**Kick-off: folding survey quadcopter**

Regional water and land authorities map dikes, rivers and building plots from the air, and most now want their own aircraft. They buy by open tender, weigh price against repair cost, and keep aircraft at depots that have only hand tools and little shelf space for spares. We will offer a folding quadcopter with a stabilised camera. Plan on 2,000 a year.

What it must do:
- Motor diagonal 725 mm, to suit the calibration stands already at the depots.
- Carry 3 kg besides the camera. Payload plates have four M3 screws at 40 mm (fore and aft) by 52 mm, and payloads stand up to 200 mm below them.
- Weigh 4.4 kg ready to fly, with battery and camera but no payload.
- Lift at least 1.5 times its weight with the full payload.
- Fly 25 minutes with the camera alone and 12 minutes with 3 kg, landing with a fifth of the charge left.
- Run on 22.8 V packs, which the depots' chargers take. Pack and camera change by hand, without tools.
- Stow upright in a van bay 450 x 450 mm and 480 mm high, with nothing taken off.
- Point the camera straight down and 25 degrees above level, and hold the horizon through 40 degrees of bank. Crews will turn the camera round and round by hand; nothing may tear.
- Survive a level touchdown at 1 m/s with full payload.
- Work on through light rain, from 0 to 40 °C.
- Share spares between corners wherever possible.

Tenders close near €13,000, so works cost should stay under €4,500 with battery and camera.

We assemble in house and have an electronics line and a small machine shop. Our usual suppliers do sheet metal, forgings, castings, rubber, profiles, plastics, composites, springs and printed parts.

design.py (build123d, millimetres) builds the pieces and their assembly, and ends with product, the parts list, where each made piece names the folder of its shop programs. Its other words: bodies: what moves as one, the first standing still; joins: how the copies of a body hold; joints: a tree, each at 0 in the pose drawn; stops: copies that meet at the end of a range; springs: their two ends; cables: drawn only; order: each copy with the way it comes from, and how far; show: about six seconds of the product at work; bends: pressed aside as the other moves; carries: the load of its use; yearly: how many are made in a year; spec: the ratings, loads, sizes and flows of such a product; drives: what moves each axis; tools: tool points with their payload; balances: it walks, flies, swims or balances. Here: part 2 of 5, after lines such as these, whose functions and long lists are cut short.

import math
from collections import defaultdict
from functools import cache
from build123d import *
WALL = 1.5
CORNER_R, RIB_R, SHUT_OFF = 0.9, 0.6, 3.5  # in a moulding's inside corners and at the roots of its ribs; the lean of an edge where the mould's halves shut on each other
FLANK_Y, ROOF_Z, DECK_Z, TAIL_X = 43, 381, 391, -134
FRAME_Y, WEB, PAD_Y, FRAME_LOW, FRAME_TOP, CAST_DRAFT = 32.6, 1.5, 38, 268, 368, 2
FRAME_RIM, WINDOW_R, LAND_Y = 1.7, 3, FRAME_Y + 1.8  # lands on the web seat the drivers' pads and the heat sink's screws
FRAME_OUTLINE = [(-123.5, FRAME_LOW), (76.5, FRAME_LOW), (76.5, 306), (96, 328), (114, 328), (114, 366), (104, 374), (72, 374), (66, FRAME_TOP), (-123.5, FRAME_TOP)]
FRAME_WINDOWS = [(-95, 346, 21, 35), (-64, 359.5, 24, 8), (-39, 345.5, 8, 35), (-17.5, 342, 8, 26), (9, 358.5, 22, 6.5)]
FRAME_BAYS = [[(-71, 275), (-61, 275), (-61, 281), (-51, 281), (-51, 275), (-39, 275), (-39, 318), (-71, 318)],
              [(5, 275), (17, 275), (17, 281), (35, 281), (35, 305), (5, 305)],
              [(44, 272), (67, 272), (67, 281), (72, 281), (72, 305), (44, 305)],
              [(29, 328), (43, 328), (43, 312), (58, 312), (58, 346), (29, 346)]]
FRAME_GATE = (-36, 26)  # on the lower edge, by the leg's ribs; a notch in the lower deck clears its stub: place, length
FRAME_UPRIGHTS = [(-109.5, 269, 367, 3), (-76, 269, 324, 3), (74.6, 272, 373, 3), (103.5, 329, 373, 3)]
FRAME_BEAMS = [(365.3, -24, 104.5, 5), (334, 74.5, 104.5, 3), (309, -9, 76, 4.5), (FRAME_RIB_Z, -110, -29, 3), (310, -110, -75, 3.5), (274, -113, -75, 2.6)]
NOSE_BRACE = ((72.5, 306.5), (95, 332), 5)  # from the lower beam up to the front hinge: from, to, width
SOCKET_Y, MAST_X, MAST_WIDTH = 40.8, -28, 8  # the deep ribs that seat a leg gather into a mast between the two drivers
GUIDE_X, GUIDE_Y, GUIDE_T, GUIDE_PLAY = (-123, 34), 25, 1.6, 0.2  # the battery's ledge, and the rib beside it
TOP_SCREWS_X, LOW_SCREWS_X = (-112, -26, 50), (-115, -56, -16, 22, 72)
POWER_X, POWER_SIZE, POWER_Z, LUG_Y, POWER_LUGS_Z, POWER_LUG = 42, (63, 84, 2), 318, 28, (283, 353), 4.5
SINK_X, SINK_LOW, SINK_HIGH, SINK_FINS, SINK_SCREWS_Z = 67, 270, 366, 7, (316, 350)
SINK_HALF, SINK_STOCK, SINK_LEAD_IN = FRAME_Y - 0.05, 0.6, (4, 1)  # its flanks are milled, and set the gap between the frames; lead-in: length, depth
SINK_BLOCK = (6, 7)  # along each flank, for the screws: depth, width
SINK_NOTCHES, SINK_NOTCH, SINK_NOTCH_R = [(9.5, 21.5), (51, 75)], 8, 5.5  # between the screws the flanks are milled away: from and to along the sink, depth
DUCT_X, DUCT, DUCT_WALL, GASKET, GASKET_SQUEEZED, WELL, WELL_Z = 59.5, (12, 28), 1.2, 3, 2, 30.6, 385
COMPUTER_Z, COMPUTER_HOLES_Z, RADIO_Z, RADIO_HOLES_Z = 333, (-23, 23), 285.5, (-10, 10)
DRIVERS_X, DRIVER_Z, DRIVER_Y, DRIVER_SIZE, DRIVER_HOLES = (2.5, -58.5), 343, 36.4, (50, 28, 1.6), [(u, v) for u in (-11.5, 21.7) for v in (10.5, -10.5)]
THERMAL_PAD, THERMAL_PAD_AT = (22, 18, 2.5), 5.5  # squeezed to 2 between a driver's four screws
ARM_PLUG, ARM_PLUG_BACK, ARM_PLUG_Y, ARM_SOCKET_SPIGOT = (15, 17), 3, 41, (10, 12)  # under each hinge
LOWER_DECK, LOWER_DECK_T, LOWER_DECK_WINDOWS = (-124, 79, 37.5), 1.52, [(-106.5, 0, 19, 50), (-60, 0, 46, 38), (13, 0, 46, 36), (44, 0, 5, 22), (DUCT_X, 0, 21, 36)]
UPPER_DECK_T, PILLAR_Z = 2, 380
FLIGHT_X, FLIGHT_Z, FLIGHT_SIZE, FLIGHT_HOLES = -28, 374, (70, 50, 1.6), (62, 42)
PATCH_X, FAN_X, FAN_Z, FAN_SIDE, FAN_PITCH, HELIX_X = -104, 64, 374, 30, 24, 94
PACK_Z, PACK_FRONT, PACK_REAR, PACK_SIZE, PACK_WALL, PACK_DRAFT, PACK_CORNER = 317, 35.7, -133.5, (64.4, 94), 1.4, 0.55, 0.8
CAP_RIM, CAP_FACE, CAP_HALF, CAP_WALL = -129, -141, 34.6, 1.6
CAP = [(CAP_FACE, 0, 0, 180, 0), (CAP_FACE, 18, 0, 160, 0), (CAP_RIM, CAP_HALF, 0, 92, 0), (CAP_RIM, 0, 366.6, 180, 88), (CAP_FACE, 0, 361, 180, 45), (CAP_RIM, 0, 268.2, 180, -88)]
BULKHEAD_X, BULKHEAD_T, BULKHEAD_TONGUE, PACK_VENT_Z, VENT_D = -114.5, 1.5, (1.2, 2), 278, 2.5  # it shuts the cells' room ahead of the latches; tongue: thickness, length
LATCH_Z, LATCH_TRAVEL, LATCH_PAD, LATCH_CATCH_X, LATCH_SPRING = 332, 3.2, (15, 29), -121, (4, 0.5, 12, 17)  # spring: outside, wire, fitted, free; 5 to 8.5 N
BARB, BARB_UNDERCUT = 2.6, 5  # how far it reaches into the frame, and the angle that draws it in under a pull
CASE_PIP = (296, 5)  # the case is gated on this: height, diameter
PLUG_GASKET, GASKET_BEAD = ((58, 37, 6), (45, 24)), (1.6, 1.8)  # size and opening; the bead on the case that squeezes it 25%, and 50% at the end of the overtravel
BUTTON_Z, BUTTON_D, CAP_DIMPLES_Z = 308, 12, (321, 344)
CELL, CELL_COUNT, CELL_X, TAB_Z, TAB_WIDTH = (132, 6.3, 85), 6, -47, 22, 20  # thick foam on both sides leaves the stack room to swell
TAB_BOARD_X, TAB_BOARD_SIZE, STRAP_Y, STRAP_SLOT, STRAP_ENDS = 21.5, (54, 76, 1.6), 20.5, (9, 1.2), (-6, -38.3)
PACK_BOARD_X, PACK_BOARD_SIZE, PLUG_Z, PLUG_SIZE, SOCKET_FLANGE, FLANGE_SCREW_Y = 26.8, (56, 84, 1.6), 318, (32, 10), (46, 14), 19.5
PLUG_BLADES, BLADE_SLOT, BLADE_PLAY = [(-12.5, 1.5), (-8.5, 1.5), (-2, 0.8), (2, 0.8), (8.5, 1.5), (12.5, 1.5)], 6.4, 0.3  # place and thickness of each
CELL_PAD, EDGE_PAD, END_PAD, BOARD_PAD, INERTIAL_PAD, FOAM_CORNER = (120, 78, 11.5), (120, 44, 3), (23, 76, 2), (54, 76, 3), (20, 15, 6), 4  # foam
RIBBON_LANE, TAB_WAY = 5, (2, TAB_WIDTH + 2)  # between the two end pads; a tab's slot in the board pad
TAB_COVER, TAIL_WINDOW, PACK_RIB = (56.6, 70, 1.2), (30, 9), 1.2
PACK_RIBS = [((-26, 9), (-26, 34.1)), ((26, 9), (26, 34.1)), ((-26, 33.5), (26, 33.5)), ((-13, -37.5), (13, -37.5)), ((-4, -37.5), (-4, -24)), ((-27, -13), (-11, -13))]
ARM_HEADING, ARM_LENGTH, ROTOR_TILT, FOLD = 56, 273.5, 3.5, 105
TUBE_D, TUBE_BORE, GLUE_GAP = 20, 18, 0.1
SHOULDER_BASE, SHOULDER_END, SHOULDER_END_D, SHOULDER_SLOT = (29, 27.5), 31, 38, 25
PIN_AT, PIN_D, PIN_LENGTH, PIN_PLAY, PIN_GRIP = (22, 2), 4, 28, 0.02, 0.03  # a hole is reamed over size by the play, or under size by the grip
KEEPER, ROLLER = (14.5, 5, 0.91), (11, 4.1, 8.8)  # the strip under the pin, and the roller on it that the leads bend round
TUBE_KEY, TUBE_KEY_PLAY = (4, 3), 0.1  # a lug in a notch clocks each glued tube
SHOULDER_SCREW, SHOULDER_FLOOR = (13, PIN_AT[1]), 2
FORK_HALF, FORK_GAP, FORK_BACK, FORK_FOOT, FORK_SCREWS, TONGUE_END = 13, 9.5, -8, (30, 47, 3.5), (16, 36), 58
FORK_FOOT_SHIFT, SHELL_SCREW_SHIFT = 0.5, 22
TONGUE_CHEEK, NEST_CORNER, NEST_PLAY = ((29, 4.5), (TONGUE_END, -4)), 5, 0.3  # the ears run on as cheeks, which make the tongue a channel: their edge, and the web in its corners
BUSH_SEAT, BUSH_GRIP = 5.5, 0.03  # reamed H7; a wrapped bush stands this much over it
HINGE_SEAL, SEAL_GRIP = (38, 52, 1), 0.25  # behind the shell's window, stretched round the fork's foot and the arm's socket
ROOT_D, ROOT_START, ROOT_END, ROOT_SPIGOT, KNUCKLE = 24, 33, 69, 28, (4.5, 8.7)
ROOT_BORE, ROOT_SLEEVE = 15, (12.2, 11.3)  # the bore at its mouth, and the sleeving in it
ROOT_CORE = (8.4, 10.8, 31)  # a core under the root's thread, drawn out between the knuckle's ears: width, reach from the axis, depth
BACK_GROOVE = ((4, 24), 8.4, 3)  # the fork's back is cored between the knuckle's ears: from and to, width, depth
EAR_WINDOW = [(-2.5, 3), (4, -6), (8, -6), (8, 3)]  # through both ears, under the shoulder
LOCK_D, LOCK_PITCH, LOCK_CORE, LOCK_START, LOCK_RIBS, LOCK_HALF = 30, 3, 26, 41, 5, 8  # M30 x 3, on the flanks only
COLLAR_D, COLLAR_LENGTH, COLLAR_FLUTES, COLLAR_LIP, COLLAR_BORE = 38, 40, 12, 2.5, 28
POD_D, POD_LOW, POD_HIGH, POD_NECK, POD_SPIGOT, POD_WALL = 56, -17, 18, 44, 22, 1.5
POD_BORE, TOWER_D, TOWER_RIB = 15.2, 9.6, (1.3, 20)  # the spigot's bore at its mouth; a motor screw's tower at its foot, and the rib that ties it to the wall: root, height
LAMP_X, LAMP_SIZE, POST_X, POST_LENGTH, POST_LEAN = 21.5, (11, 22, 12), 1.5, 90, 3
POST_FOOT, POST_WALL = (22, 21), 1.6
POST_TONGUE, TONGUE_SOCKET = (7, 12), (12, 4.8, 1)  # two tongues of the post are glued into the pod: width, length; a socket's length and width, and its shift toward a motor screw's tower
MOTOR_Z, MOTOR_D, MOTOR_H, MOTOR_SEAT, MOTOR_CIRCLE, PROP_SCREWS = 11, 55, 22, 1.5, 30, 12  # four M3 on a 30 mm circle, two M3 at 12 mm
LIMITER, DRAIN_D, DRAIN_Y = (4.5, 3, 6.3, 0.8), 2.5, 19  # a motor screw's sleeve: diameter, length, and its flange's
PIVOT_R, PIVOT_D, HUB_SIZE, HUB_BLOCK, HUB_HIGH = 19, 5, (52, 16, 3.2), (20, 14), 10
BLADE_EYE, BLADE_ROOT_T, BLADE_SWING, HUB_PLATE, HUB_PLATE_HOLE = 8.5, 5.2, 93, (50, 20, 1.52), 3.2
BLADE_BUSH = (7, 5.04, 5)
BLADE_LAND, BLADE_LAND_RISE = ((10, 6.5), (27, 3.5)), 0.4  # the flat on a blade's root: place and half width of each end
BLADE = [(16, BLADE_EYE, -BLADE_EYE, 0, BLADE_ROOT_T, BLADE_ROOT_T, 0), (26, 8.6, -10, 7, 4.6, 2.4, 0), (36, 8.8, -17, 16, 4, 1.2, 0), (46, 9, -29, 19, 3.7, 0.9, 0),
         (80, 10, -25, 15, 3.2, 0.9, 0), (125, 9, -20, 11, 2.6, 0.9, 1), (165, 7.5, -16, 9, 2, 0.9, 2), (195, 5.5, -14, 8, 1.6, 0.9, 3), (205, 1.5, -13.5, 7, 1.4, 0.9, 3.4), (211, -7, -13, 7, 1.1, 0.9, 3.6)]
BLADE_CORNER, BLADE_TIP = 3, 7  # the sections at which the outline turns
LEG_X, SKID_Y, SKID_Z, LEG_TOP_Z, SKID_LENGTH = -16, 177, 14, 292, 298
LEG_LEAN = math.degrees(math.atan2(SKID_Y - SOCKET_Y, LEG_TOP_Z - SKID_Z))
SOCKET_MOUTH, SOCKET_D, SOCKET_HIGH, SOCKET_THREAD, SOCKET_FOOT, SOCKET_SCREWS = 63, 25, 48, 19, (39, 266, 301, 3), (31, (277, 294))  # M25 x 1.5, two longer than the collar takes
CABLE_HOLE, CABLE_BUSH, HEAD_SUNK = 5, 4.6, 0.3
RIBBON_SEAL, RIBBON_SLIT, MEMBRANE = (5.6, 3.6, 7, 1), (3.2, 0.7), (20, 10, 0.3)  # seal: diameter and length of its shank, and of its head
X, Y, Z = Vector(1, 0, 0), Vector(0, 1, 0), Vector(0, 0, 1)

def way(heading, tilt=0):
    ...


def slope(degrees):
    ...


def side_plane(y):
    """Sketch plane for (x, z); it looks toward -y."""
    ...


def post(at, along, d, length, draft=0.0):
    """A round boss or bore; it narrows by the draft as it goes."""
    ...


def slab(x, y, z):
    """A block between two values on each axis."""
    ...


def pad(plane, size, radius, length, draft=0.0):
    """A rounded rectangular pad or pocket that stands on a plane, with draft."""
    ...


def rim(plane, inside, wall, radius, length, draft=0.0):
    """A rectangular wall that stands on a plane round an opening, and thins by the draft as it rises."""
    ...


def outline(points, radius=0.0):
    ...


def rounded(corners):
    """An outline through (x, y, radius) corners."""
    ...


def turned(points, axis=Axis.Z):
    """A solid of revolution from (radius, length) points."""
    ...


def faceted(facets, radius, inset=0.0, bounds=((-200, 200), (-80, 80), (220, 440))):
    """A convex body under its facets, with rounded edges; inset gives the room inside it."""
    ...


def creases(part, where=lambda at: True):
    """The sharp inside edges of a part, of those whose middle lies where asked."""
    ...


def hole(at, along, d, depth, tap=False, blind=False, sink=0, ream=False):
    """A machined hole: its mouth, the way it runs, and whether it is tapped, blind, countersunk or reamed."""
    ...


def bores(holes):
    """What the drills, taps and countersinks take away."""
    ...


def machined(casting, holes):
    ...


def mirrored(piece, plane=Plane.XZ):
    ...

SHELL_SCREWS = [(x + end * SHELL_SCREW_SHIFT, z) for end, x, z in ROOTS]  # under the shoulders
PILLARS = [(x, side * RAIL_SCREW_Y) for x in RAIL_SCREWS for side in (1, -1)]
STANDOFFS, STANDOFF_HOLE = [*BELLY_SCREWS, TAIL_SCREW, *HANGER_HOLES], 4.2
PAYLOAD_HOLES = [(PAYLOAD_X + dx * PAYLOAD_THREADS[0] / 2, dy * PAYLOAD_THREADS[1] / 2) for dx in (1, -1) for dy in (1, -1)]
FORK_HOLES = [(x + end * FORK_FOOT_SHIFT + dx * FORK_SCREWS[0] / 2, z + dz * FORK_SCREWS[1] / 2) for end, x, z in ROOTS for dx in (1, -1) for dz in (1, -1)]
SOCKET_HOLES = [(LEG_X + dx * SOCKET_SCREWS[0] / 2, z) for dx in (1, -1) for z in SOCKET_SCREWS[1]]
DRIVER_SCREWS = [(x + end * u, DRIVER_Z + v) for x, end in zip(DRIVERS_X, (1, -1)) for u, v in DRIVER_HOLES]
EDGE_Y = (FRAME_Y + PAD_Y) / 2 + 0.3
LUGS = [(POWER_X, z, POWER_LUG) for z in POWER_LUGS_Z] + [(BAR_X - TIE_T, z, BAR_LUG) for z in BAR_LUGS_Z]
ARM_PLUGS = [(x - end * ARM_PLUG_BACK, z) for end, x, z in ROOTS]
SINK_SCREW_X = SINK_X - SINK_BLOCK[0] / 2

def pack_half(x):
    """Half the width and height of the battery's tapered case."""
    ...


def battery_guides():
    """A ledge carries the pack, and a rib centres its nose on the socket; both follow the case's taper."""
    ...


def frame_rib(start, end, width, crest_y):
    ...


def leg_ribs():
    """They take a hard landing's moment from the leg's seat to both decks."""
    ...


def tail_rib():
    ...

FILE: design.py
@cache
def side_frame_casting():
    web_y, out = FRAME_Y + WEB, lambda x, y, z: Plane((x, y, z), X, Y)
    with BuildPart() as frame:
        extrude(side_plane(FRAME_Y) * outline(FRAME_OUTLINE, 3.5), PAD_Y - FRAME_Y, dir=Y, taper=1)
        with BuildSketch(side_plane(web_y), mode=Mode.PRIVATE) as pocket:
            add(outline(FRAME_OUTLINE, 3.5))
            offset(amount=-FRAME_RIM)
        extrude(pocket.sketch, 5, dir=Y, mode=Mode.SUBTRACT, taper=-CAST_DRAFT)
        for x, low, high, width in FRAME_UPRIGHTS:
            add(pad(out(x, web_y, (low + high) / 2), (width, high - low), 0.8, PAD_Y - web_y - 0.2, CAST_DRAFT))
        for z, rear, front, width in FRAME_BEAMS:
            add(pad(out((rear + front) / 2, web_y, z), (front - rear, width), 0.8, PAD_Y - web_y - 0.1, CAST_DRAFT))
        add([tail_rib(), frame_rib(*NOSE_BRACE, PAD_Y - 0.3)])
        for x, end in zip(DRIVERS_X, (1, -1)):
            add(pad(out(x + end * THERMAL_PAD_AT, web_y, DRIVER_Z), [v + 1 for v in THERMAL_PAD[:2]], 1.5, LAND_Y - web_y, 30))
        add([post((SINK_SCREW_X, web_y, z), Y, 8, LAND_Y - web_y, 30) for z in SINK_SCREWS_Z])
        add(battery_guides())
        add(leg_ribs())
        for seats, y in ((FORK_HOLES + SHELL_SCREWS, PAD_Y), (SOCKET_HOLES, SOCKET_Y)):
            add([post((x, FRAME_Y, z), Y, 7.5, y - FRAME_Y, CAST_DRAFT) for x, z in seats])
        for x, z in DRIVER_SCREWS:
            add(post((x, web_y, z), Y, 6, DRIVER_Y - web_y, CAST_DRAFT))
        for x, z in [(x, FRAME_TOP - 5.7) for x in TOP_SCREWS_X] + [(x, FRAME_LOW + 5.7) for x in LOW_SCREWS_X]:
            add(pad(out(x, web_y, z), (6.6, 11), 1.5, PAD_Y + 0.6 - web_y, CAST_DRAFT))
        for x, z, length in LUGS:
            add(pad(Plane((x - length / 2, FRAME_Y, z), X, -Y), (length, 7.5), 1, FRAME_Y - LUG_Y + 4, 1))
        for x, z, length, height in FRAME_WINDOWS + [(x, z, *(v + 0.2 for v in ARM_SOCKET_SPIGOT)) for x, z in ARM_PLUGS]:
            add(pad(out(x, FRAME_Y - 0.5, z), (length, height), WINDOW_R, 8, -CAST_DRAFT), mode=Mode.SUBTRACT)
        for bay in FRAME_BAYS:
            extrude(side_plane(FRAME_Y - 0.5) * outline(bay, WINDOW_R - 1), WEB + 1, dir=Y, taper=-CAST_DRAFT, mode=Mode.SUBTRACT)
        add(pad(out(LATCH_CATCH_X + 3.5, FRAME_Y, LATCH_Z), (7, 12), 1, 6, -BARB_UNDERCUT), mode=Mode.SUBTRACT)  # the battery's catch
    return frame.part


def side_frame_holes():
    deep = PAD_Y - FRAME_Y + 0.5
    holes = [hole((x, PAD_Y, z), -Y, 3, deep, tap=True) for x, z in FORK_HOLES + SHELL_SCREWS]
    holes += [hole((x, SOCKET_Y, z), -Y, 3, SOCKET_Y - FRAME_Y + 0.5, tap=True) for x, z in SOCKET_HOLES]
    holes += [hole((x, DRIVER_Y, z), -Y, 2.5, deep - 1.5, tap=True) for x, z in DRIVER_SCREWS]
    holes += [hole((SINK_SCREW_X, LAND_Y, z), -Y, 3.4, LAND_Y - FRAME_Y + 0.5) for z in SINK_SCREWS_Z]
    holes += [hole((x, EDGE_Y, FRAME_TOP), -Z, 3, 6, tap=True, blind=True) for x in TOP_SCREWS_X]
    holes += [hole((x, EDGE_Y, FRAME_LOW), Z, 3, 6, tap=True, blind=True) for x in LOW_SCREWS_X]
    return holes + [hole((x, LUG_Y, z), -X, 3, length + 0.5, tap=True) for x, z, length in LUGS]


@cache
def make_side_frame_left():
    return machined(side_frame_casting(), side_frame_holes())


def make_side_frame_right():
    return mirrored(make_side_frame_left())


def lower_deck_flat():
    rear, front, half = LOWER_DECK
    with BuildSketch() as flat:
        with Locations(((rear + front) / 2, 0)):
            RectangleRounded(front - rear, 2 * half + 2, 4)
        for x, y, length, width in LOWER_DECK_WINDOWS:
            with Locations((x, y)):
                RectangleRounded(length, width, min(length // 5 + 1, 4), mode=Mode.SUBTRACT)
        with Locations((FRAME_GATE[0], half + 1), (FRAME_GATE[0], -half - 1)):
            RectangleRounded(FRAME_GATE[1] + 3, 2 * (half + 1.5 - FRAME_Y), 1, mode=Mode.SUBTRACT)
        with Locations(*[(x, side * EDGE_Y) for x in LOW_SCREWS_X for side in (1, -1)]):
            Circle(1.7, mode=Mode.SUBTRACT)
        with Locations(*STANDOFFS, *PAYLOAD_HOLES):
            Circle(STANDOFF_HOLE / 2, mode=Mode.SUBTRACT)
    return flat.sketch


def make_lower_deck():
    with BuildPart() as deck:
        extrude(lower_deck_flat(), LOWER_DECK_T)
    return deck.part


FLIGHT_SCREWS = [(FLIGHT_X + dx * FLIGHT_HOLES[0] / 2, dy * FLIGHT_HOLES[1] / 2) for dx in (1, -1) for dy in (1, -1)]
FAN_HOLES = [(dx * FAN_PITCH / 2, dy * FAN_PITCH / 2) for dx in (1, -1) for dy in (1, -1)]
FAN_SCREWS = [(FAN_X + d * FAN_PITCH / 2, d * FAN_PITCH / 2) for d in (1, -1)]


@cache
def make_upper_deck():
    top = FRAME_TOP + UPPER_DECK_T
    half = [(-120, 39), (56, 39), (62, 31), (107, 31)]
    with BuildPart() as deck:
        with BuildSketch(Plane.XY.offset(FRAME_TOP)):
            add(outline(half + [(x, -y) for x, y in half[::-1]], 3))
            with Locations((DUCT_X + 1, 0)):
                RectangleRounded(DUCT[0] - 2, DUCT[1], 1, mode=Mode.SUBTRACT)
            with Locations((FLIGHT_X, 0)):
                RectangleRounded(50, 30, 4, mode=Mode.SUBTRACT)
            with Locations(*[(x, side * 25) for x in (46, 88) for side in (1, -1)], (-78, 26), (-78, -26)):
                RectangleRounded(12, 7, 2.5, mode=Mode.SUBTRACT)  # cable ways
            with Locations(*[(x, side * EDGE_Y) for x in TOP_SCREWS_X for side in (1, -1)]):
                Circle(1.7, mode=Mode.SUBTRACT)
        extrude(amount=UPPER_DECK_T)
        for side in (1, -1):
            add(pad(Plane((-43, side * 18, FRAME_TOP), X, -Z), (150, 1.5), 0.6, 6, 1))  # holds the battery down
        split(bisect_by=Plane((PACK_REAR, 0, PACK_Z + PACK_SIZE[1] / 2 + 2 * GUIDE_PLAY), z_dir=way(0, 90 - PACK_DRAFT)))
        for x, y in PILLARS:
            add(post((x, y, top), Z, 8.4, PILLAR_Z - top, 1))
        for x, y in FLIGHT_SCREWS:
            add(post((x, y, top), Z, 5.2, FLIGHT_Z - top, 1))
            add(post((x, y, FLIGHT_Z), -Z, 1.7, 7), mode=Mode.SUBTRACT)
        add(rim(Plane((FAN_X, 0, top)), (WELL, WELL), 1.7, 2.5, WELL_Z - top, 0.6))  # the fan's well
        add(pad(Plane((FAN_X - WELL / 2, 6, WELL_Z - 2)), (6, 1.4), 0.3, 3, -3), mode=Mode.SUBTRACT)  # way of its lead
        add([pad(Plane((FAN_X + 1.05 * x, 1.05 * y, top)), (6.6, 6.6), 1.5, FAN_Z - top, 1) for x, y in FAN_HOLES])
        fillet(creases(deck.part, lambda at: abs(at.Z - top) < 0.01 and at.X < FAN_X - WELL), CORNER_R)
        fillet(creases(deck.part, lambda at: abs(at.Z - FRAME_TOP) < 0.01 or at.Z < FAN_Z - 0.01 and at.X > FAN_X - WELL), RIB_R)
        add([post((x, y, FAN_Z), -Z, 2.3, 7) for x, y in FAN_SCREWS], mode=Mode.SUBTRACT)
        for x, y in PILLARS:
            add(post((x, y, PILLAR_Z), -Z, 4, 4), mode=Mode.SUBTRACT)
            add(post((x, y, PILLAR_Z - 4), -Z, 3.6, 6, 1), mode=Mode.SUBTRACT)
    return deck.part


def heat_sink_section(stock=0.0):
    """Its outline, and the finned air channel in it."""
    (deep, wide), fin, pitch = SINK_BLOCK, 1, DUCT[1] / (SINK_FINS + 1)
    base, back, half = DUCT_X - SINK_X + DUCT[0] / 2, DUCT_X - SINK_X - DUCT[0] / 2, DUCT[1] / 2
    left = [(0, SINK_HALF + stock), (-deep, SINK_HALF + stock), (-deep, FRAME_Y - wide), (base, FRAME_Y - wide), (base, half + DUCT_WALL), (back - DUCT_WALL, half + DUCT_WALL)]
    channel = [(back, -half), (back, half), (base, half)]
    for k in range(SINK_FINS):
        y = (SINK_FINS // 2 - k) * pitch
        channel += [(base, y + fin / 2), (back + 1.5, y + fin / 2), (back + 1.5, y - fin / 2), (base, y - fin / 2)]
    return left + [(x, -y) for x, y in left[::-1]], channel + [(base, -half)]


def module_holes(rows):
    return [(side * (FRAME_Y - 3.5), z) for side in (1, -1) for z in rows]

MODULE_SCREWS = [(y, middle + z) for middle, rows in ((COMPUTER_Z, COMPUTER_HOLES_Z), (RADIO_Z, RADIO_HOLES_Z)) for y, z in module_holes(rows)]


def heat_sink_holes():
    holes = [hole((SINK_SCREW_X - SINK_X, side * SINK_HALF, z - SINK_LOW), -side * Y, 3, 7.2, tap=True) for side in (1, -1) for z in SINK_SCREWS_Z]
    return holes + [hole((0, y, z - SINK_LOW), -X, 3, SINK_BLOCK[0] + 0.2, tap=True) for y, z in MODULE_SCREWS]


def heat_sink_flanks():
    """The milled outline, as (z, y); it runs out past both ends."""
    (length, depth), end = SINK_LEAD_IN, SINK_HIGH - SINK_LOW + 1
    half = [(-1, SINK_HALF - depth * (length + 1) / length), (length, SINK_HALF), (end, SINK_HALF)]
    with BuildSketch() as flanks:
        add(outline(half + [(z, -y) for z, y in half[::-1]]))
        for low, high in SINK_NOTCHES:
            with Locations(((low + high) / 2, SINK_HALF), ((low + high) / 2, -SINK_HALF)):
                RectangleRounded(high - low, 2 * SINK_NOTCH, SINK_NOTCH_R, mode=Mode.SUBTRACT)
    return flanks.sketch


def make_heat_sink():
    outside, channel = heat_sink_section(SINK_STOCK)
    with BuildPart() as sink:
        extrude(outline(outside) - outline(channel), SINK_HIGH - SINK_LOW)
        extrude(Plane((0, 0, 0), Z, X) * heat_sink_flanks(), 20, both=True, mode=Mode.INTERSECT)
        add(bores(heat_sink_holes()), mode=Mode.SUBTRACT)
    return sink.part


SLOT_CORNER = 0.5
DUCT_GASKET, FAN_GASKET = ((DUCT[0] + 7, DUCT[1] + 7, GASKET), DUCT), ((WELL + 6, WELL + 6, GASKET), (WELL, WELL))


def make_foam(size, opening=None, slots=()):
    """A die-cut pad, or a gasket round an opening; slots: middle and size of each."""
    with BuildPart() as foam:
        with BuildSketch():
            RectangleRounded(size[0], size[1], FOAM_CORNER)
            if opening:
                RectangleRounded(*opening, FOAM_CORNER / 2, mode=Mode.SUBTRACT)
            for at, slot in slots:
                with Locations(at):
                    RectangleRounded(*slot, SLOT_CORNER, mode=Mode.SUBTRACT)
        extrude(amount=size[2])
    return foam.part


BOARD_CORNER, M3_HOLE, M2_5_HOLE = 2, 3.2, 2.7


def blade_slots(y):
    return [(x, y, thick + BLADE_PLAY, BLADE_SLOT) for x, thick in PLUG_BLADES]


def bare_board(size, holes, d, slots=()):
    with BuildPart() as board:
        with BuildSketch():
            RectangleRounded(size[0], size[1], BOARD_CORNER)
            if holes:
                with Locations(*holes):
                    Circle(d / 2, mode=Mode.SUBTRACT)
            for x, y, width, length in slots:
                with Locations((x, y)):
                    SlotOverall(max(length, width), min(length, width), rotation=90 * (length > width), mode=Mode.SUBTRACT)
        extrude(amount=size[2])
    return board.part


POWER_HOLES = [(side * LUG_Y, z - POWER_Z) for side in (1, -1) for z in POWER_LUGS_Z]


def make_power_board():
    return bare_board(POWER_SIZE, POWER_HOLES, M3_HOLE, blade_slots(0))


def make_motor_driver():
    return bare_board(DRIVER_SIZE, DRIVER_HOLES, M2_5_HOLE)


FLIGHT_BOARD_HOLES = [(x - FLIGHT_X, y) for x, y in FLIGHT_SCREWS]


def make_flight_board():
    return bare_board(FLIGHT_SIZE, FLIGHT_BOARD_HOLES, M2_5_HOLE)


CELLS_Y, TAB_SLOT = [(k - (CELL_COUNT - 1) / 2) * CELL[1] for k in range(CELL_COUNT)], (1, TAB_WIDTH + 1.2)
TAB_WAYS = [((y, up * TAB_Z), TAB_WAY) for y in CELLS_Y for up in (1, -1)]


def strap_slots(y):
    return [(side * STRAP_Y, y, *STRAP_SLOT) for side in (1, -1)]


def make_tab_board():
    return bare_board(TAB_BOARD_SIZE, [], 0, [(y, up * TAB_Z, *TAB_SLOT) for y in CELLS_Y for up in (1, -1)] + strap_slots(STRAP_ENDS[0]))


def make_battery_board():
    return bare_board(PACK_BOARD_SIZE, [], 0, blade_slots(PLUG_Z - PACK_Z) + strap_slots(STRAP_ENDS[1]))


# ---------------------------------------------------------------- battery
BULKHEAD_BACK, TAB_BOARD_FACE, PACK_BOARD_FACE = BULKHEAD_X - BULKHEAD_T, TAB_BOARD_X + TAB_BOARD_SIZE[2], PACK_BOARD_X + PACK_BOARD_SIZE[2]


def pack_body(inset):
    length = PACK_FRONT - PACK_REAR
    with BuildPart() as body:
        add(pad(Plane((PACK_REAR, 0, PACK_Z), Y, X), [v - 2 * inset for v in PACK_SIZE], 4.5 - inset, length - inset, PACK_DRAFT))
        fillet(body.edges().group_by(Axis.X)[-1], PACK_CORNER + PACK_WALL - inset)
    return body.part


def hook_ways():
    return [pad(Plane((PACK_REAR - 1, side * 31, LATCH_Z), Y, X), (9, 13.2), 1.8, BULKHEAD_BACK - PACK_REAR + 1, SHUT_OFF) for side in (1, -1)]


def straight_rib(plane, start, end, thick, height):
    """A drafted rib that stands on a plane between two of its points; thick: at its tip."""
    start, end, draft = Vector(start), Vector(end), 0.6
    foot = Plane(plane.from_local_coords((start + end) / 2), plane.from_local_coords(end) - plane.from_local_coords(start), plane.z_dir)
    return pad(foot, ((end - start).length, thick + 2 * abs(height) * slope(draft)), 0.4, height, draft)


@cache
def make_battery_case():
    end_wall, bead = Plane((PACK_FRONT - PACK_WALL, 0, PACK_Z), Y, X), [v + 5 for v in PLUG_GASKET[1]]
    with BuildPart() as case:
        add(pack_body(0))
        add(pack_body(PACK_WALL), mode=Mode.SUBTRACT)
        split(bisect_by=Plane.YZ.offset(BULKHEAD_X))
        add([straight_rib(end_wall, start, end, PACK_RIB, PACK_BOARD_FACE - end_wall.origin.X) for start, end in PACK_RIBS])
        fillet(creases(case.part), RIB_R)
        add(rim(Plane((PACK_FRONT, 0, PLUG_Z), Y, X), bead, GASKET_BEAD[0], 3, GASKET_BEAD[1], 5))
        add(post((PACK_FRONT, 0, CASE_PIP[0]), X, CASE_PIP[1], GASKET_BEAD[1], 5))
        add(pad(Plane((PACK_FRONT - 3, 0, PLUG_Z), Y, X), [v + 0.4 for v in PLUG_SIZE], 1.2, 4), mode=Mode.SUBTRACT)
        add([post((PACK_FRONT - 3, side * FLANGE_SCREW_Y, PLUG_Z), X, 2.4, 4) for side in (1, -1)], mode=Mode.SUBTRACT)
    return case.part


def bulkhead_room(inset):
    """Behind the bulkhead: latches and button lie here, outside the cells' room."""
    with BuildPart() as room:
        add(pack_body(inset))
        split(bisect_by=Plane.YZ.offset(BULKHEAD_X - BULKHEAD_T * inset / PACK_WALL), keep=Keep.BOTTOM)
        if inset:
            fillet(room.edges().group_by(Axis.X)[-1], PACK_CORNER)
    return room.part


@cache
def make_battery_bulkhead():
    """Its face is welded to the case's rim all round."""
    (thick, length), face = BULKHEAD_TONGUE, Plane((BULKHEAD_X, 0, PACK_Z), Y, X)
    with BuildPart() as bulkhead:
        add(bulkhead_room(0))
        add([bulkhead_room(PACK_WALL), *hook_ways()], mode=Mode.SUBTRACT)
        add(rim(face, [2 * (v - PACK_WALL - 0.1 - thick) for v in pack_half(BULKHEAD_X)], thick, 1.7, length, 3))  # locates it in the case
        add(post((BULKHEAD_BACK, 0, BUTTON_Z), -X, CABLE_HOLE + 2.6, RIBBON_SEAL[1] - BULKHEAD_T, 1))
        fillet(creases(bulkhead.part, lambda at: math.dist((at.Y, at.Z), (0, BUTTON_Z)) < CABLE_HOLE), RIB_R)
        add([post((BULKHEAD_X, 0, z), -X, d, RIBBON_SEAL[1]) for z, d in ((BUTTON_Z, CABLE_HOLE), (PACK_VENT_Z, VENT_D))], mode=Mode.SUBTRACT)
    return bulkhead.part


def make_tab_cover():
    """Shields the tabs from the battery board, and takes the cells' weight past them in a drop. Origin on the battery board's back."""
    (width, high, thick), reach, floor = TAB_COVER, PACK_BOARD_X - TAB_BOARD_FACE, Plane.XY.offset(-TAB_COVER[2])
    edge, end, near = TAB_BOARD_SIZE[0] / 2, high / 2 - 0.5, TAB_Z - TAB_WIDTH / 2 - 3
    lanes = [y + CELL[1] / 2 for y in CELLS_Y[:-1]] + [side * (edge - 1.4) for side in (1, -1)]
    with BuildPart() as cover:
        with BuildSketch():
            RectangleRounded(width, high, 1)
            with Locations((0, PLUG_Z - PACK_Z)):
                RectangleRounded(*TAIL_WINDOW, 1, mode=Mode.SUBTRACT)  # the socket's tails
        extrude(amount=-thick)
        for y in lanes:
            under_strap = abs(abs(y) - STRAP_Y) < STRAP_SLOT[0] / 2
            add([straight_rib(floor, (y, up * near), (y, up * end), PACK_RIB - 0.1, thick - reach) for up in ((1,) if under_strap else (1, -1))])
        for side in (1, -1):  # lips beside the tab board
            y = side * (edge + width / 2 + 0.1) / 2
            add(straight_rib(floor, (y, -6), (y, 6), 1, thick - reach - TAB_BOARD_SIZE[2]))
    return cover.part


@cache
def cap_body(inset):
    bounds = ((-200, CAP_RIM), (-80, 80), (220, 440))
    with BuildPart() as part:
        add(faceted(CAP, 2.4, inset, bounds))
        add(pad(Plane((CAP_RIM, 0, LATCH_Z), Y, -X), (2 * CAP_HALF + 1 - 2 * inset, LATCH_PAD[1] - 2 * inset), 3.5 - inset, CAP_RIM - CAP_FACE - 0.2 - inset, 1.5))  # latch housing
    return part.part


CAP_FLOOR, LATCH_STEM, LATCH_PLATE_T = CAP_FACE + CAP_WALL + 0.2, (4, 16), 1.52
LATCH_PLATE_X = PACK_REAR - LATCH_PLATE_T  # its wings lie on the bulkhead's rim
STEM_X = (CAP_FLOOR + LATCH_PLATE_X) / 2
LATCH_SCREWS = [(0, LATCH_Z + d * 13) for d in (1, -1)]


def stem_ways():
    return [pad(Plane((CAP_FLOOR, side * 34, LATCH_Z), Y, X), (8, LATCH_STEM[1] + 0.4), 0.5, 12, -SHUT_OFF) for side in (1, -1)]


@cache
def make_battery_cap():
    high = LATCH_PLATE_X - CAP_FLOOR + 0.7
    with BuildPart() as cap:
        add(cap_body(0))
        add(cap_body(CAP_WALL), mode=Mode.SUBTRACT)
        add(stem_ways(), mode=Mode.SUBTRACT)
        for side in (1, -1):
            for up in (1, -1):
                add(pad(Plane((CAP_FLOOR - 0.7, side * 22.5, LATCH_Z + up * (LATCH_STEM[1] / 2 + 0.9)), Y, X), (13, 1.4), 0.4, high, 1))  # latch guides
        for up in (1, -1):
            add(pad(Plane((PACK_REAR, 0, PACK_Z + up * (PACK_SIZE[1] - PACK_WALL) / 2), Y, -X), (30, PACK_WALL), 0.4, 3.8 if up > 0 else 6.6, -1))  # the bulkhead's rim is welded onto these
        add(pad(Plane((CAP_FLOOR - 0.7, 0, LATCH_Z), Y, X), (2, 10), 0.5, high, 1))  # seat of the springs
        for y, z in LATCH_SCREWS:
            add(post((CAP_FLOOR - 0.7, y, z), X, 4.8, high, 1))
            add(post((LATCH_PLATE_X, y, z), -X, 1.7, high + 0.1), mode=Mode.SUBTRACT)
        add(post((CAP_FACE - 1, 0, BUTTON_Z), X, BUTTON_D + 0.1, 4), mode=Mode.SUBTRACT)
        add([post((CAP_FACE - 0.5, 0, z), X, 2.6, 1, 25) for z in CAP_DIMPLES_Z], mode=Mode.SUBTRACT)
    return cap.part


@cache
def make_latch():
    """Origin on the centre plane, at the latch's height."""
    rear, front = STEM_X - LATCH_STEM[0] / 2, STEM_X + LATCH_STEM[0] / 2
    inner, button = 1 + LATCH_SPRING[2], CAP_HALF + 0.5 + LATCH_TRAVEL
    barb = FRAME_Y + BARB
    with BuildPart() as latch:
        extrude(outline([(rear, inner + 1), (front, inner + 1), (front, button + 1), (rear, button + 1)]), LATCH_STEM[1] / 2, both=True, taper=0.6)
        extrude(outline([(rear, inner), (front, inner), (front, 16), (rear, 16)]), LATCH_STEM[1] / 2 + 2, both=True, taper=0.6)  # stops on the guides
        x = CAP_FACE + 0.8
        extrude(outline([(x, button), (x + LATCH_PAD[0], button), (x + LATCH_PAD[0], button + 2.8), (x + LATCH_PAD[0] - 2, button + 4.2), (x + 3, button + 4.2), (x, button + 2)]), LATCH_PAD[1] / 2, both=True, taper=1.5)
        catch, tip = LATCH_CATCH_X + 0.1, BULKHEAD_BACK - 0.3
        extrude(outline([(front - 1, 28.6), (tip, 28.6), (tip, 31.9), (catch + 0.6, barb), (catch, barb), (catch + (barb - 31.6) * slope(BARB_UNDERCUT), 31.6), (front - 1, 31.6)]), 5, both=True, taper=1)  # hook with its lead-in
        add(post(((rear + front) / 2, inner + 0.5, 0), -Y, 2.8, 3.5, 3))  # spring pin
    return latch.part


def latch_plate_flat():
    with BuildSketch() as flat:
        RectangleRounded(36, 33, 3)
        RectangleRounded(64, 24, 1.5)
        with GridLocations(64, 0, 2, 1):
            RectangleRounded(14, 10.8, 1, mode=Mode.SUBTRACT)  # the hooks pass here
        with Locations(*[(y, z - LATCH_Z) for y, z in LATCH_SCREWS]):
            Circle(1.25, mode=Mode.SUBTRACT)
    return flat.sketch


def make_latch_plate():
    with BuildPart() as plate:
        extrude(latch_plate_flat(), LATCH_PLATE_T)
    return plate.part


def make_latch_spring():
    outside, wire, fitted, _ = LATCH_SPRING
    return turned([(outside / 2 - wire, 0), (outside / 2, 0), (outside / 2, fitted), (outside / 2 - wire, fitted)])


# ---------------------------------------------------------------- arms
OUTWARD, ALONG_FLANK = way(90 - ARM_HEADING), way(-ARM_HEADING)  # the flank, as a hinge sees it
FOOT_PLANE = Plane(OUTWARD * (PAD_Y - FLANK_Y) + ALONG_FLANK * FORK_FOOT_SHIFT, ALONG_FLANK, OUTWARD)


def shoulder_body(inset, past=0.0):
    long, high = SHOULDER_BASE
    with BuildPart() as part:
        with BuildSketch(Plane(OUTWARD * -past, ALONG_FLANK, OUTWARD)):
            Ellipse(long - 1.15 * inset, high - inset)
        with BuildSketch(Plane(X * 14, way(-ARM_HEADING - 15), way(75 - ARM_HEADING))):
            Ellipse(23.6 - inset, 24 - inset)
        with BuildSketch(Plane(X * (SHOULDER_END + past), -Y, X)):
            Ellipse(SHOULDER_END_D / 2 - inset, SHOULDER_END_D / 2 - inset)
        loft()
    return part.part


def shoulder_slot():
    """The way that the folding arm sweeps through the shoulder."""
    with BuildPart() as slot:
        with BuildSketch(Plane(Vector(*PIN_AT), way(FOLD - 90), way(FOLD))):
            with Locations((20, 0)):
                RectangleRounded(68, SHOULDER_SLOT, 10)
        extrude(amount=45)
    return slot.part


def shoulder_trough():
    """Under a shoulder: it hides the screw, and lets the hinge pin in."""
    (x, y), floor, end = SHOULDER_SCREW, -FORK_HALF - SHOULDER_FLOOR, SHOULDER_END - 2
    trough = pad(Plane(((x - 2.8 + end) / 2, y, floor), X, -Z), (end - x + 2.8, 5.6), 2.7, 35, -1)
    return [trough, *(post((*at, -FORK_HALF), -Z, d, SHOULDER_FLOOR + 1) for at, d in ((SHOULDER_SCREW, M2_5_HOLE), (PIN_AT, PIN_D + 0.6)))]


def seat_outline():
    """A shoulder's seat widens toward the mouth, since the mould's halves shut along its edges."""
    (x, y), rear, front, half = SHOULDER_SCREW, 4.8, SHOULDER_END + 3, 4.5
    wide = half + (front - x + rear) * slope(SHUT_OFF)
    return outline([(x - rear, y - half), (front, y - wide), (front, y + wide), (x - rear, y + half)], 2)


def shoulder_seat():
    """Bears on the fork's lower ear."""
    x, y = SHOULDER_SCREW
    with BuildPart() as seat:
        extrude(Plane.XY.offset(-FORK_HALF) * seat_outline(), 15, dir=-Z)
        add(shoulder_body(WALL / 3), mode=Mode.INTERSECT)
        split(bisect_by=Plane((x - 4.8, y, -FORK_HALF), z_dir=way(0, 89.4)), keep=Keep.BOTTOM)
    return seat.part


def pin_stop():
    """A rib over the hinge pin's upper end."""
    with BuildPart() as rib:
        add(pad(Plane((SHOULDER_END + 1, PIN_AT[1], FORK_HALF + 6.1), Y, -X), (1.8, 12), 0.5, SHOULDER_END - PIN_AT[0] + 4, 0.6))
        add(shoulder_body(WALL / 3), mode=Mode.INTERSECT)
    return rib.part


def make_pin_keeper():
    """Origin at the shoulder's screw, which holds it under the hinge pin."""
    length, width, thick = KEEPER
    with BuildPart() as keeper:
        with BuildSketch():
            with Locations(((length - width) / 2, 0)):
                SlotOverall(length, width)
            Circle(M2_5_HOLE / 2, mode=Mode.SUBTRACT)
        extrude(amount=thick)
    return keeper.part


@cache
def make_shoulder_a():
    with BuildPart() as shoulder:
        add(shoulder_body(0))
        add(shoulder_body(WALL, 0.3), mode=Mode.SUBTRACT)
        add(shoulder_slot(), mode=Mode.SUBTRACT)
        add(shoulder_seat())
        add(pin_stop())
        add(shoulder_trough(), mode=Mode.SUBTRACT)
    return shoulder.part


def make_shoulder_b():
    return mirrored(make_shoulder_a())


def lock_thread(side, start, end):
    """One flank of the collar's M30 x 3 thread, on its core."""
    core, crest, lead = LOCK_CORE / 2, LOCK_D / 2 - 0.15, math.degrees(math.atan(LOCK_PITCH / (math.pi * (LOCK_D - 2))))
    with BuildPart() as part:
        add(post(X * start, X, LOCK_CORE, end - start))
        for k in range(LOCK_RIBS):
            rib = turned([(core - 1, -1.3), (core - 0.2, -1.3), (crest, -0.3), (crest, 0.3), (core - 0.2, 1.3), (core - 1, 1.3)], Axis.X)
            add(Pos(LOCK_START + (k + (side < 0) / 2) * LOCK_PITCH, 0, 0) * Rot(0, side * lead, 0) * rib)
        add(slab((start, end), (side * -FORK_BACK, side * 20), (-LOCK_HALF, LOCK_HALF)), mode=Mode.INTERSECT)
    return part.part


def fork_gap():
    """Between the fork's ears: the knuckle turns here, and the leads pass."""
    with BuildPart() as gap:
        extrude(Plane.YZ.offset(-40) * outline([(FORK_BACK, -FORK_GAP), (40, -FORK_GAP - 0.5), (40, FORK_GAP + 0.5), (FORK_BACK, FORK_GAP)]), 110)
    return gap.part


def back_groove():
    """It ends short of the tongue, which keeps its whole section."""
    (start, end), width, depth = BACK_GROOVE
    return pad(Plane(((start + end) / 2, FORK_BACK, 0), X, -Y), (end - start, width), 3, depth, 15)


def tongue_cheeks(play=0.0):
    """The sides of the fork's tongue; with play, the relief that they need in the arm's root."""
    (start, high), (end, low) = TONGUE_CHEEK
    past = 5 * play  # the root's flat still bears on the tongue
    wall = [(FORK_BACK - past, FORK_GAP - NEST_CORNER - past - 1.5 * play), (FORK_BACK + NEST_CORNER + play / 2, FORK_GAP - play), (20, FORK_GAP + 0.5 - play)]
    edge = [(start - 2.5, -14), (start, high), (end, low), (end, -14)]
    if play:  # it runs on under the knuckle, which slides in along the channel
        edge = [(0, -14), (0, high + 1.5), (start - 5, high + 1.5), (end + 1, low), (end + 1, -14)]
    with BuildPart() as cheeks:
        extrude(outline(edge), FORK_HALF + 1, both=True, taper=-1.5 if play else 1.5)
        extrude(Plane.YZ * outline(wall + [(y, -z) for y, z in wall[::-1]]), end + 5, dir=X, mode=Mode.SUBTRACT)
        if not play:
            add(post((0, 0, 0), X, LOCK_CORE, end + 5), mode=Mode.INTERSECT)
    return cheeks.part


@cache
def fork_casting(stock=0.0):
    (x, y), width, high, thick = PIN_AT, *FORK_FOOT
    with BuildPart() as fork:
        with BuildSketch(mode=Mode.PRIVATE) as ears:
            add(outline([(-20, -LOCK_CORE / 2), (x + 7.5, -LOCK_CORE / 2), (x + 7.5, y + 7.5), (-20, y + 5)]))
            fillet(ears.vertices().group_by(Axis.X)[-1].sort_by(Axis.Y)[-1], 7.4)
        extrude(ears.sketch, FORK_HALF, both=True, taper=1.5)
        add(post(X * -30, X, 32.6, 70), mode=Mode.INTERSECT)
        split(bisect_by=FOOT_PLANE.offset(1))
        with BuildPart(mode=Mode.PRIVATE) as foot:
            for up in (1, -1):
                corners = [(-width / 2, 0), (width / 2, 0), (width / 2 - 0.6, up * (high / 2 - 3.5)), (width / 2 - 4, up * high / 2), (4 - width / 2, up * high / 2), (0.6 - width / 2, up * (high / 2 - 3.5))]
                extrude(FOOT_PLANE.offset(-2) * outline(corners), thick + 4, dir=OUTWARD)
            lean = high / 2 * slope(0.7)
            back = [(-stock - lean, 0), (-stock, high / 2)] if stock else [(0, high / 2)]
            section = [*back, (thick - lean / 2, high / 2), (thick + lean / 2, 0), (thick - lean / 2, -high / 2), (-stock, -high / 2)]
            extrude(Plane(FOOT_PLANE.origin, OUTWARD, ALONG_FLANK) * outline(section), width, both=True, mode=Mode.INTERSECT)
        add(foot.part)
        add(lock_thread(-1, x + 6, TONGUE_END))
        add([fork_gap(), back_groove()], mode=Mode.SUBTRACT)
        add(tongue_cheeks())
        extrude(outline(EAR_WINDOW, 2), FORK_HALF + 1, both=True, taper=-CAST_DRAFT, mode=Mode.SUBTRACT)
    return fork.part


FORK_SEATS = [FOOT_PLANE.offset(FORK_FOOT[2] - 0.1).from_local_coords((u * FORK_SCREWS[0] / 2, v * FORK_SCREWS[1] / 2)) for u in (1, -1) for v in (1, -1)]


def fork_holes():
    holes = [hole(at, -OUTWARD, 3.4, 4.5, sink=6.72) for at in FORK_SEATS]
    holes += [hole((*SHOULDER_SCREW, up * FORK_HALF), -up * Z, 2.5, FORK_HALF - FORK_GAP + 0.3, tap=True) for up in (1, -1)]  # a fork serves either way up
    lead_in = PIN_D + 0.8
    return holes + [hole((*PIN_AT, -FORK_HALF), Z, PIN_D - 0.2, 2, sink=lead_in), hole((*PIN_AT, FORK_HALF), -Z, PIN_D + PIN_PLAY, 2 * FORK_HALF + 1, sink=lead_in, ream=True)]


@cache
def make_hinge_fork():
    return machined(fork_casting(), fork_holes())


def hinge_seal_rules():
    """Its outline and its two openings, as corners with their radii: along the flank from the fork's foot, and up."""
    (width, high, _), (foot, tall), grip = HINGE_SEAL, (v / 2 - SEAL_GRIP for v in FORK_FOOT[:2]), SEAL_GRIP
    boss, socket = SHELL_SCREW_SHIFT - FORK_FOOT_SHIFT - 5, -ARM_PLUG_BACK - FORK_FOOT_SHIFT
    both = lambda half: half + [(u, -v, r) for u, v, r in half[::-1]]
    edge = both([(boss, 4.5, 1), (width / 2, 7, 1), (width / 2, high / 2, 5), (-width / 2, high / 2, 5)])
    round_foot = both([(foot - 0.3, tall - 3.3, 1), (foot - 3.8, tall, 1), (3.8 - foot, tall, 1), (0.3 - foot, tall - 3.3, 1), (-foot, FORK_GAP + 0.2 + grip, 0.5), (7.8, FORK_GAP + grip, 0.5)])
    return edge, round_foot, both([(socket + end * (ARM_PLUG[0] / 2 - grip), ARM_PLUG[1] / 2 - grip, 0.8) for end in (1, -1)])


def make_hinge_seal():
    edge, *openings = hinge_seal_rules()
    with BuildPart() as seal:
        with BuildSketch():
            add(rounded(edge))
            add([rounded(opening) for opening in openings], mode=Mode.SUBTRACT)
        extrude(amount=HINGE_SEAL[2])
    return seal.part


def root_bore():
    length = ROOT_END + ROOT_SPIGOT - ROOT_START
    return post(X * (ROOT_END + ROOT_SPIGOT + 1), -X, ROOT_BORE, length + 1, 1.2)


def root_core():
    width, reach, depth = ROOT_CORE
    return pad(Plane((ROOT_START, reach / 2, 0), Y, X), (reach, width), 3.2, depth, 1.7)


def knuckle_gap():
    """Between the knuckle's ears: the leads pass here."""
    gap = KNUCKLE[0]
    with BuildPart() as part:
        extrude(Plane.XZ * outline([(-20, -gap - 1), (ROOT_START, -gap), (ROOT_START, gap), (-20, gap + 1)]), 20, both=True)
    return part.part


def tube_key(at, along, out, d):
    """The lug at a spigot's shoulder; it lies flush in the tube's notch."""
    length, width = TUBE_KEY
    return Plane(at, out, along) * slab((d / 2 - 2, d / 2 - 0.2), (-width / 2, width / 2), (-0.5, length))


def notched_tube(d, bore, length, notches):
    """notches: the end at which each lies, and its angle."""
    deep, half = TUBE_KEY[0] + 0.3, (TUBE_KEY[1] + TUBE_KEY_PLAY) / 2
    with BuildPart() as tube:
        add(make_ring(d, bore, length))
        add([Rot(0, 0, angle) * slab((0, d), (-half, half), (end - deep, end + deep)) for end, angle in notches], mode=Mode.SUBTRACT)
    return tube.part


def make_arm_tube():
    """The root's lug takes one notch on a left-handed corner and the other on a right-handed one: that sets the rotor's tilt. Glue fills the spare one."""
    return notched_tube(TUBE_D, TUBE_BORE, TUBE_LENGTH, [(0, ROTOR_TILT), (0, 180 - ROTOR_TILT), (TUBE_LENGTH, 0)])


@cache
def root_casting():
    (x, y), ear, spigot = PIN_AT, KNUCKLE[1], TUBE_BORE / 2 - GLUE_GAP
    tail = Vector(x, y) + way(135.4) * 12  # meets the fork's back when folded
    with BuildPart() as root:
        end = ROOT_END + ROOT_SPIGOT
        add(turned([(0, ROOT_START), (ROOT_D / 2 - 0.8, ROOT_START), (ROOT_D / 2, ROOT_START + 1), (ROOT_D / 2, ROOT_END - 0.3), (spigot, ROOT_END), (spigot, end - 1), (spigot - 0.5, end), (0, end)], Axis.X))
        add(lock_thread(1, ROOT_START + 2, TONGUE_END))
        add(tube_key(X * ROOT_END, X, Y, TUBE_D))
        with BuildSketch(mode=Mode.PRIVATE) as knuckle:
            add(outline([(ROOT_START + 3, -6), (ROOT_START + 3, 8), (tail.X, tail.Y), (x - 6, y - 7)]))
            fillet(knuckle.vertices().sort_by_distance((x - 6, y - 7, 0))[0], 7)
            fillet(knuckle.vertices().sort_by_distance(tail)[0], 1)
        extrude(knuckle.sketch, ear, both=True, taper=1.5)
        add(knuckle_gap(), mode=Mode.SUBTRACT)
        flat = [(FORK_BACK, 0), (FORK_BACK + 0.25, 13), (-20, 13), (-20, -13), (FORK_BACK + 0.25, -13)]
        extrude(Plane.YZ * outline(flat), TONGUE_END + 1, mode=Mode.SUBTRACT)  # lies on the fork's tongue
        add(tongue_cheeks(NEST_PLAY), mode=Mode.SUBTRACT)
        add([root_bore(), root_core()], mode=Mode.SUBTRACT)
    return root.part


def root_holes():
    ear, lead_in = KNUCKLE[1], BUSH_SEAT + 0.6
    return [hole((*PIN_AT, -ear), Z, BUSH_SEAT - 0.2, 2, sink=lead_in), hole((*PIN_AT, ear), -Z, BUSH_SEAT, 2 * ear + 1, sink=lead_in, ream=True)]


@cache
def make_arm_root():
    return machined(root_casting(), root_holes())


def fluted(profile, d, start, end, count, depth):
    """A turned grip with drafted flutes."""
    with BuildPart() as grip:
        add(turned(profile))
        for k in range(count):
            add(Rot(0, 0, 360 / count * (k + 0.5)) * pad(Plane((d / 2 - depth + 3, 0, start)), (6, 5.2), 1.5, end - start, -0.7), mode=Mode.SUBTRACT)
    return grip.part


@cache
def make_arm_collar(bore=LOCK_D):
    r, length, lip = COLLAR_D / 2, COLLAR_LENGTH, COLLAR_LENGTH - COLLAR_LIP
    inside = [(TUBE_D / 2 + 0.3, length), (TUBE_D / 2 + 0.2, lip), (ROOT_D / 2 + 0.2, lip), (ROOT_D / 2 + 0.4, 32), (LOCK_CORE / 2, COLLAR_BORE + 3), (LOCK_CORE / 2 + 0.05, COLLAR_BORE), (bore / 2 - (bore < LOCK_D) * 0.25, COLLAR_BORE), (bore / 2, 0)]
    return fluted([*inside, (r - 0.8, 0), (r, 1.5), (r - 0.6, 31), (r - 3.2, 34), (r - 3.5, length - 1), (r - 4.5, length)], COLLAR_D, -1, 36, COLLAR_FLUTES, 1.5)


POD_FLOOR = POD_LOW + POD_WALL
MOTOR_SCREWS = [way(45 + 90 * k) * (MOTOR_CIRCLE / 2) for k in range(4)]
LAMP_Z = POD_LOW - LAMP_SIZE[2] / 2


def pod_room():
    r = POD_D / 2 - POD_WALL
    with BuildPart() as room:
        add(turned([(0, POD_FLOOR), (r - 2, POD_FLOOR), (r - 0.4, POD_FLOOR + 1.6), (r + 0.1, POD_HIGH + 1), (0, POD_HIGH + 1)]))
        add(pad(Plane((LAMP_X - 0.5, 0, POD_FLOOR + 3), X, -Z), (LAMP_SIZE[0] - 4.4, LAMP_SIZE[1] - 5), 2, LAMP_SIZE[2] + 3.2, 1))
    return room.part


def pod_bore():
    return post(X * -(POD_NECK + POD_SPIGOT + 1), X, POD_BORE, POD_NECK + POD_SPIGOT - 21, 0.6)


def pod_window():
    return pad(Plane((POD_D / 2 + 1, 0, LAMP_Z - 0.3), Y, -X), (15.3, 7.3), 1, 7, 0.6)


def pod_screw_wells():
    return [post(at + Z * (POD_LOW - 1), Z, 7.2, MOTOR_Z - LIMITER[1] - POD_LOW + 1, 0.8) for at in MOTOR_SCREWS]

def tower_rib(out):
    (root, high), start, end = TOWER_RIB, MOTOR_CIRCLE / 2 + 2, POD_D / 2 - POD_WALL * 0.7
    return pad(Plane(out * ((start + end) / 2) + Z * (POD_FLOOR - 0.2), out, Z), (end - start, root), 0.3, high, 0.55)


TONGUES_Y = [side * (POST_FOOT[1] - POST_WALL) / 2 for side in (1, -1)]


def post_tongues(at=(0, 0, 0), play=0.0):
    """The antenna post's side walls run on into the pod's floor."""
    width, length = POST_TONGUE
    return [pad(Plane(Vector(at) + Y * y), (width + 2 * play, POST_WALL + 2 * play), 0.5 + play, length + 3 * play, 0.6) for y in TONGUES_Y]


def pod_pockets():
    return post_tongues((POST_X, 0, POD_LOW), GLUE_GAP)


@cache
def make_motor_pod():
    r, spigot = POD_D / 2, TUBE_BORE / 2 - GLUE_GAP
    with BuildPart() as pod:
        with BuildSketch(Plane.XZ) as profile:
            Polygon((0, POD_LOW), (r - 0.3, POD_LOW), (r, 0), (r - 0.3, POD_HIGH), (0, POD_HIGH), align=None)
            fillet(profile.vertices().group_by(Axis.Y)[0].sort_by(Axis.X)[-1], 3)
        revolve(axis=Axis.Z)
        with BuildSketch():
            with BuildLine():
                end = -POD_NECK - POD_SPIGOT
                Polyline((-22, 14), (-22, 0), (end, 0), (end, spigot - 0.5), (end + 1, spigot), (-POD_NECK - 0.05, spigot), (-POD_NECK, TUBE_D / 2))
                TangentArc((-POD_NECK, TUBE_D / 2), (-22, 14), tangent=(1, 0))
            make_face()
        revolve(axis=Axis.X)
        add(tube_key(X * -POD_NECK, -X, Y, TUBE_D))
        add(pad(Plane((LAMP_X - 0.5, 0, POD_LOW + 3), X, -Z), LAMP_SIZE[:2], 4, LAMP_SIZE[2] + 3, 1.5))
        add(pod_room(), mode=Mode.SUBTRACT)
        for at in MOTOR_SCREWS:
            add(post(at + Z * (POD_FLOOR - 0.5), Z, TOWER_D, MOTOR_Z - POD_FLOOR + 0.5, 0.8))
            if at.X < 0:  # on the arm's side
                add(tower_rib(at.normalized()))
            add(post(at + Z * (MOTOR_Z - 4), Z, LIMITER[0], 5), mode=Mode.SUBTRACT)
        on_rib = lambda at: at.X < 0 and abs(abs(at.X) - abs(at.Y)) < TOWER_RIB[0]
        at_foot = lambda at: any(math.dist(tuple(at), (seat.X, seat.Y, POD_FLOOR)) < TOWER_D / 2 + 0.1 for seat in MOTOR_SCREWS)
        fillet(creases(pod.part, lambda at: at_foot(at) or on_rib(at) and at.Z < POD_FLOOR + TOWER_RIB[1]), POD_WALL / 2)
        add([pad(Plane((POST_X + TONGUE_SOCKET[2], y, POD_FLOOR)), TONGUE_SOCKET[:2], 1.5, POST_TONGUE[1], 0.8) for y in TONGUES_Y])
        add([*pod_screw_wells(), *pod_pockets(), pod_bore(), pod_window()], mode=Mode.SUBTRACT)
        add(post((POST_X, 0, POD_LOW - 1), Z, 8, 4), mode=Mode.SUBTRACT)  # takes the aerial
        drains = [(0, DRAIN_Y, POD_LOW), (0, -DRAIN_Y, POD_LOW), (LAMP_X - 1.6, 0, POD_LOW - LAMP_SIZE[2])]  # in the floor, and under the lamp
        add([post((x, y, z - 1), Z, DRAIN_D, 4) for x, y, z in drains], mode=Mode.SUBTRACT)
    return pod.part


def post_body(inset):
    with BuildPart() as part:
        for z, size, radius, x in ((0, POST_FOOT, 7, 0), (inset + 3 - POST_LENGTH, (13, 18), 5.5, POST_LEAN), (inset - POST_LENGTH, (9, 14), 3.5, POST_LEAN)):
            with BuildSketch(Plane((x, 0, z))):
                RectangleRounded(size[0] - 2 * inset, size[1] - 2 * inset, radius - inset)
        loft(ruled=True)
    return part.part


@cache
def make_antenna_post():
    with BuildPart() as shell:
        add(post_body(0))
        add(post_body(POST_WALL), mode=Mode.SUBTRACT)
        add(post_tongues())
    return shell.part


# ---------------------------------------------------------------- propellers
def blade_lines(x, lead, trail, pitch, thick, edge, drop):
    """Points along a section's mean line, each with its half thickness."""
    camber = 0.035 * (lead - trail) * min(pitch / 8, 1)
    stations = [(0, 0), (0.08, 0.62), (0.3, 1), (0.65, 0.62), (1, 0)]
    return [(Vector(x, y := lead + (trail - lead) * t, (y - 2) * slope(pitch) + 4 * camber * t * (1 - t) - drop), (edge + (thick - edge) * full) / 2) for t, full in stations]


def blade_section(row):
    upper, lower = ([p + Z * (up * h) for p, h in blade_lines(*row)] for up in (1, -1))
    return Wire([Edge.make_spline(upper), Edge.make_line(upper[-1], lower[-1]), Edge.make_spline(lower[::-1]), Edge.make_line(lower[0], upper[0])])


BLADE_SPANS = [BLADE[:BLADE_CORNER + 1], BLADE[BLADE_CORNER:BLADE_TIP + 1], BLADE[BLADE_TIP:]]


@cache
def make_blade_ccw():
    with BuildPart() as blade:
        with BuildSketch():
            Circle(BLADE_EYE)
            Rectangle(BLADE[0][0], 2 * BLADE_EYE, align=(Align.MIN, Align.CENTER))
            Circle(BLADE_BUSH[0] / 2, mode=Mode.SUBTRACT)
        extrude(amount=BLADE_ROOT_T / 2, both=True)
        for rows in BLADE_SPANS:
            add(Solid.make_loft([blade_section(row) for row in rows]))
        land = [(x, half, 1.5) for x, half in BLADE_LAND] + [(x, -half, 1.5) for x, half in BLADE_LAND[::-1]]
        extrude(Plane.XY.offset(1) * rounded(land), BLADE_ROOT_T / 2 + BLADE_LAND_RISE - 1, dir=Z, taper=10)
    return blade.part


def make_blade_cw():
    return mirrored(make_blade_ccw())


HUB_SEAT, HUB_CORNER = 4, 1  # under the heads of its two screws


def make_propeller_hub():
    length, width, thick = HUB_SIZE
    with BuildPart() as hub:
        with BuildSketch():
            SlotOverall(length, width)
        extrude(amount=thick)
        with BuildSketch():
            RectangleRounded(*HUB_BLOCK, HUB_CORNER)
            with GridLocations(2 * PIVOT_R, 0, 2, 1):
                Circle(PIVOT_D / 2)
        extrude(amount=HUB_HIGH)
        with Locations((0, 0, HUB_HIGH)):
            Hole(2)  # centres on the motor's shaft
            with GridLocations(2 * PIVOT_R, 0, 2, 1):
                Hole(1.5)
            with GridLocations(PROP_SCREWS, 0, 2, 1):
                CounterBoreHole(1.7, 3, HUB_HIGH - HUB_SEAT)
    return hub.part


def hub_plate_outline():
    length, width, _ = HUB_PLATE
    return [(length / 2 + 0.5, -4.5, 4), (length / 2 + 0.5, 4.5, 4), (0, width / 2 + 0.5, 40), (-length / 2 - 0.5, 4.5, 4), (-length / 2 - 0.5, -4.5, 4), (0, -width / 2 - 0.5, 40)]


def make_hub_plate():
    with BuildPart() as plate:
        with BuildSketch():
            add(rounded(hub_plate_outline()))
            with GridLocations(2 * PIVOT_R, 0, 2, 1):
                Circle(HUB_PLATE_HOLE / 2, mode=Mode.SUBTRACT)
        extrude(amount=HUB_PLATE[2])
    return plate.part


# ---------------------------------------------------------------- legs; z runs up the strut from the socket's mouth
LEG_PLANE = Pos(0, SOCKET_Y, LEG_TOP_Z) * Rot(LEG_LEAN, 0, 0) * Pos(0, 0, -SOCKET_MOUTH)
LEG_LENGTH = math.hypot(SKID_Y - SOCKET_Y, LEG_TOP_Z - SKID_Z) - SOCKET_MOUTH


def on_leg(y, z):
    """A place of the aircraft, as (y, z) of the left leg."""
    p = (LEG_PLANE.inverse() * Pos(0, y, z)).position
    return p.Y, p.Z


SOCKET_FACE = Plane((0, *on_leg(SOCKET_Y, LEG_TOP_Z)), X, way(90, -LEG_LEAN))
